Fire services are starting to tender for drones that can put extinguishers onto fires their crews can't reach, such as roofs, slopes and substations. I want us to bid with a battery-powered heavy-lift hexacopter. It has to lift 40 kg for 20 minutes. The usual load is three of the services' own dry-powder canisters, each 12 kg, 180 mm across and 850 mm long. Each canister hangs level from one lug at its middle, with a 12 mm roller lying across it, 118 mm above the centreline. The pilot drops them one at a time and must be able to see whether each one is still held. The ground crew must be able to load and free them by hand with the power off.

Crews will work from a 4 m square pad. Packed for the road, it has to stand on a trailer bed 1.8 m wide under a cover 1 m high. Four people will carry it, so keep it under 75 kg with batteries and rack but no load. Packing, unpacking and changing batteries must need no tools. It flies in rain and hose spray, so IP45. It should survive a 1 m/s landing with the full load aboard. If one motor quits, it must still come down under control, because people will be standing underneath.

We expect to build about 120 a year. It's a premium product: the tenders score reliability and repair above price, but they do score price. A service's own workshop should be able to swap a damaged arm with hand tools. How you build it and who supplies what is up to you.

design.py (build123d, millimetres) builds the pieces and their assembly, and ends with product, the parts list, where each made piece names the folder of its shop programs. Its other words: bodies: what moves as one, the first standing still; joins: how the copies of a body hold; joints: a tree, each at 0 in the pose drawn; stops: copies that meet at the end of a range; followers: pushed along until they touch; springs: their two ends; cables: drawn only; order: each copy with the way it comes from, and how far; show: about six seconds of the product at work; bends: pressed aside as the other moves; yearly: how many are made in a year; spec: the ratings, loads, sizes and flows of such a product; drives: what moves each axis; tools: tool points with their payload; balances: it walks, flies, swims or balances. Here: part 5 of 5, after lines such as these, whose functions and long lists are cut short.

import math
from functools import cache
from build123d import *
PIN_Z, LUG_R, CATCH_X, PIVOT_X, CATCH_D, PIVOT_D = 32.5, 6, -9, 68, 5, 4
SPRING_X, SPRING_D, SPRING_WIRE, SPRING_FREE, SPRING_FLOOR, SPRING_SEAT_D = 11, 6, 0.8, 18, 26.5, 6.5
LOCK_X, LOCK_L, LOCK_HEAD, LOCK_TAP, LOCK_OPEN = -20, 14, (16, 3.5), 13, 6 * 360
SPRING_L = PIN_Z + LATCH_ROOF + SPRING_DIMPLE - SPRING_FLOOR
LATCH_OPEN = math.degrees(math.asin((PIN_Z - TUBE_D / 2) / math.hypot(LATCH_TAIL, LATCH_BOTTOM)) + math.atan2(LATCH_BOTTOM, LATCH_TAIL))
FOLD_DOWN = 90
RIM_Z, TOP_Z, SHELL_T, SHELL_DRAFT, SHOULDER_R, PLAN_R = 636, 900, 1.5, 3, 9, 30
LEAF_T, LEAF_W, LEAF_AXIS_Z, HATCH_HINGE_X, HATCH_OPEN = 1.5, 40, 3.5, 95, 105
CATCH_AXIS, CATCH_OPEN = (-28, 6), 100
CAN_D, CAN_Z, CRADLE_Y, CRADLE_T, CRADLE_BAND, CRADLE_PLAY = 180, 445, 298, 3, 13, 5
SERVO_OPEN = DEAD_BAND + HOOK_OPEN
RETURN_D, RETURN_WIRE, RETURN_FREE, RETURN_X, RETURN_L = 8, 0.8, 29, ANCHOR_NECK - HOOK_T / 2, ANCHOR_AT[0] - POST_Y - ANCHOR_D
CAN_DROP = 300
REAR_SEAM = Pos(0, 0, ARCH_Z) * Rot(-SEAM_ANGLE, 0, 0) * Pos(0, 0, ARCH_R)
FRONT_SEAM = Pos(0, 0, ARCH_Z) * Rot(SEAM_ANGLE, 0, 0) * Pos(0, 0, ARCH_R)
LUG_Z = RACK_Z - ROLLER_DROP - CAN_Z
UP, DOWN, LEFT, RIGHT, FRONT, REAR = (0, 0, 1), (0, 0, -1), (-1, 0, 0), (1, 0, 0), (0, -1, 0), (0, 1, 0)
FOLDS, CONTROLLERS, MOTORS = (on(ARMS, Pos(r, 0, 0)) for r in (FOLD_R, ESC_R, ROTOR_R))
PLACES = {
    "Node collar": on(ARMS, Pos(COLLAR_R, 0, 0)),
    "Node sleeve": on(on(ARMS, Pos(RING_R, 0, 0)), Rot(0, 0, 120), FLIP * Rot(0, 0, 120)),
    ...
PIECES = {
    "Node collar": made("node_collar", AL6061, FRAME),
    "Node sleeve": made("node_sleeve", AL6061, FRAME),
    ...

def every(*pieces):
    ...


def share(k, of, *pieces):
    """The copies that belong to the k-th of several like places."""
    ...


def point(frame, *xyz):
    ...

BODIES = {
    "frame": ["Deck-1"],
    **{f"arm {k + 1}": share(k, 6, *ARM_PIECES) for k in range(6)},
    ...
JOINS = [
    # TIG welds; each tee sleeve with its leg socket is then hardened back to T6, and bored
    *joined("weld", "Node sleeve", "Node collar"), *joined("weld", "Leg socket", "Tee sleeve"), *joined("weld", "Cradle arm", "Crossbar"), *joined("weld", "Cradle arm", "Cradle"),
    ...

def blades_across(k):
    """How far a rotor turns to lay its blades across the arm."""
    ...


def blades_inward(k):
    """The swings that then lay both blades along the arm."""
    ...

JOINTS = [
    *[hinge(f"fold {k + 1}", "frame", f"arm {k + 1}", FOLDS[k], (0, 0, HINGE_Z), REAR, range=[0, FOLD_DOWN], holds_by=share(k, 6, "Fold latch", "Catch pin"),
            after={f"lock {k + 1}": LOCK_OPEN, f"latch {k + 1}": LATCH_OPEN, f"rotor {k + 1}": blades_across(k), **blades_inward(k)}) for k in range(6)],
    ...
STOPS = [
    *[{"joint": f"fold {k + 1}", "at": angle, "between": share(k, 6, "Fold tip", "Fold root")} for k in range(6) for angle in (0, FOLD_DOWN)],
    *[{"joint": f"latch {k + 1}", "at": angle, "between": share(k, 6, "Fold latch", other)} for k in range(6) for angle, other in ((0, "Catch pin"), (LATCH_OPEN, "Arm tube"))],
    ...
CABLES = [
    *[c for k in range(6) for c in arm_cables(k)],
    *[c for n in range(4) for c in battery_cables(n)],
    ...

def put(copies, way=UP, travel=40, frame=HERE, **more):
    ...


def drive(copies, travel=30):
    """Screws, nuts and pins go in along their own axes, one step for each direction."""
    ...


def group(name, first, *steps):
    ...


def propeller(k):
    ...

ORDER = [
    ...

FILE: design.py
    group("canopy", "Canopy-1", put("Hatch gasket-1", DOWN, 250), put("Hatch-1", UP, 15), put(every("Stay pad"), DOWN, 20),
          *[put(share(n, 2, "Hinge fixed leaf", "Hinge moving leaf"), UP, 10, REAR_SEAM) for n in (0, 1)], put("Catch keeper-1", UP, 10, FRONT_SEAM), *drive(every("Hatch screw"), 15),
          put(["Catch base-1", "Catch lever-1", "Catch loop-1"], UP, 15, FRONT_SEAM), *drive(every("Fitting screw"), 15), *drive(every("Fitting nut", "Hatch nut"), 10),
          *drive(every("Safety button"), 35), *drive(every("Button nut"), 30)),
    put("@canopy", UP, 250), *drive(every("Canopy screw"), 10),
    *[step for k in range(6) for step in propeller(k)],
    # a canister is lifted, roller and all, until the hook clicks shut
    put(every("Lug roller"), RIGHT, 25), *[put(share(j, 3, "Canister", "Canister tail", "Canister lug", "Lead plug"), DOWN, 120) for j in range(3)], put(every("Lug pin"), RIGHT, 25),
]


def spin(turns):
    return {f"rotor {k + 1}": (-1) ** (k + 1) * 360 * turns + blades_across(k) for k in range(6)}


product = {
    "name": "Heavy-lift hexacopter, 40 kg payload",
    "yearly": 120,
    "pieces": PIECES,
    "bodies": BODIES,
    "joins": JOINS,
    "joints": JOINTS,
    "stops": STOPS,
    "followers": [*[{"joint": f"hook {j + 1}", "between": share(j, 3, "Hook shaft", "Servo output"), "toward": -1} for j in range(3)],
                  *[{"joint": f"switch {j + 1}", "between": share(j, 3, "Switch plunger", "Release hook"), "toward": 1} for j in range(3)]],
    "bends": [["Catch loop-1", "Catch keeper-1"]],
    "springs": [*[{"copy": f"Latch spring-{k + 1}", "from": [f"arm {k + 1}", point(FOLDS[k], PIVOT_X + SPRING_X, 0, SPRING_FLOOR)],
                   "to": [f"latch {k + 1}", point(FOLDS[k], PIVOT_X + SPRING_X, 0, SPRING_FLOOR + SPRING_L)]} for k in range(6)],
                *[{"copy": f"Return spring-{j + 1}", "from": ["frame", point(place, 0, 0, 0)], "to": [f"hook {j + 1}", point(place, 0, 0, RETURN_L)]}
                  for j, place in enumerate(PLACES["Return spring"])]],
    "drives": [*[{"joint": f"rotor {k + 1}", "by": share(k, 6, "Stator", "Magnet ring"), "rated": 9, "peak": 17, "speed": 19800, "brake": False} for k in range(6)],
               *[{"joint": f"release {j + 1}", "by": share(j, 3, "Servo case", "Servo output"), "rated": 2, "peak": 3.4, "speed": 400, "brake": False} for j in range(3)]],
    "tools": [{"on": "Release beam-2", "at": [0, 0, CAN_Z + LUG_Z], "payload_kg": 40}],
    "balances": True,
    "cables": CABLES,
    "order": ORDER,
    "show": [{"light": True, "move": spin(3), "seconds": 1.5, "steady": True},
             {"move": {**spin(4), **{f"release {j + 1}": SERVO_OPEN for j in range(3)}}, "seconds": 0.5, "steady": True},
             {"move": {**spin(6), **{f"drop {j + 1}": CAN_DROP for j in range(3)}}, "seconds": 1, "steady": True},
             {"move": {"catch": CATCH_OPEN, **{joint: angle for k in range(6) for joint, angle in {f"lock {k + 1}": LOCK_OPEN, **blades_inward(k)}.items()}}, "seconds": 1},
             {"move": {f"latch {k + 1}": LATCH_OPEN for k in range(6)}, "seconds": 0.3},
             {"move": {"hatch": HATCH_OPEN, **{f"fold {k + 1}": FOLD_DOWN for k in range(6)}}, "seconds": 2}],
    # IP 45: inserts shut the hub and the arm tubes, which drain through gauze; controllers and lamps are potted; the motors' open vents still miss it
    "spec": {"grams": 68000, "size": [None, None, TOP_Z], "volts": 51.8, "watts": 15300, "ip": 45, "run_hours": 0.33},
}
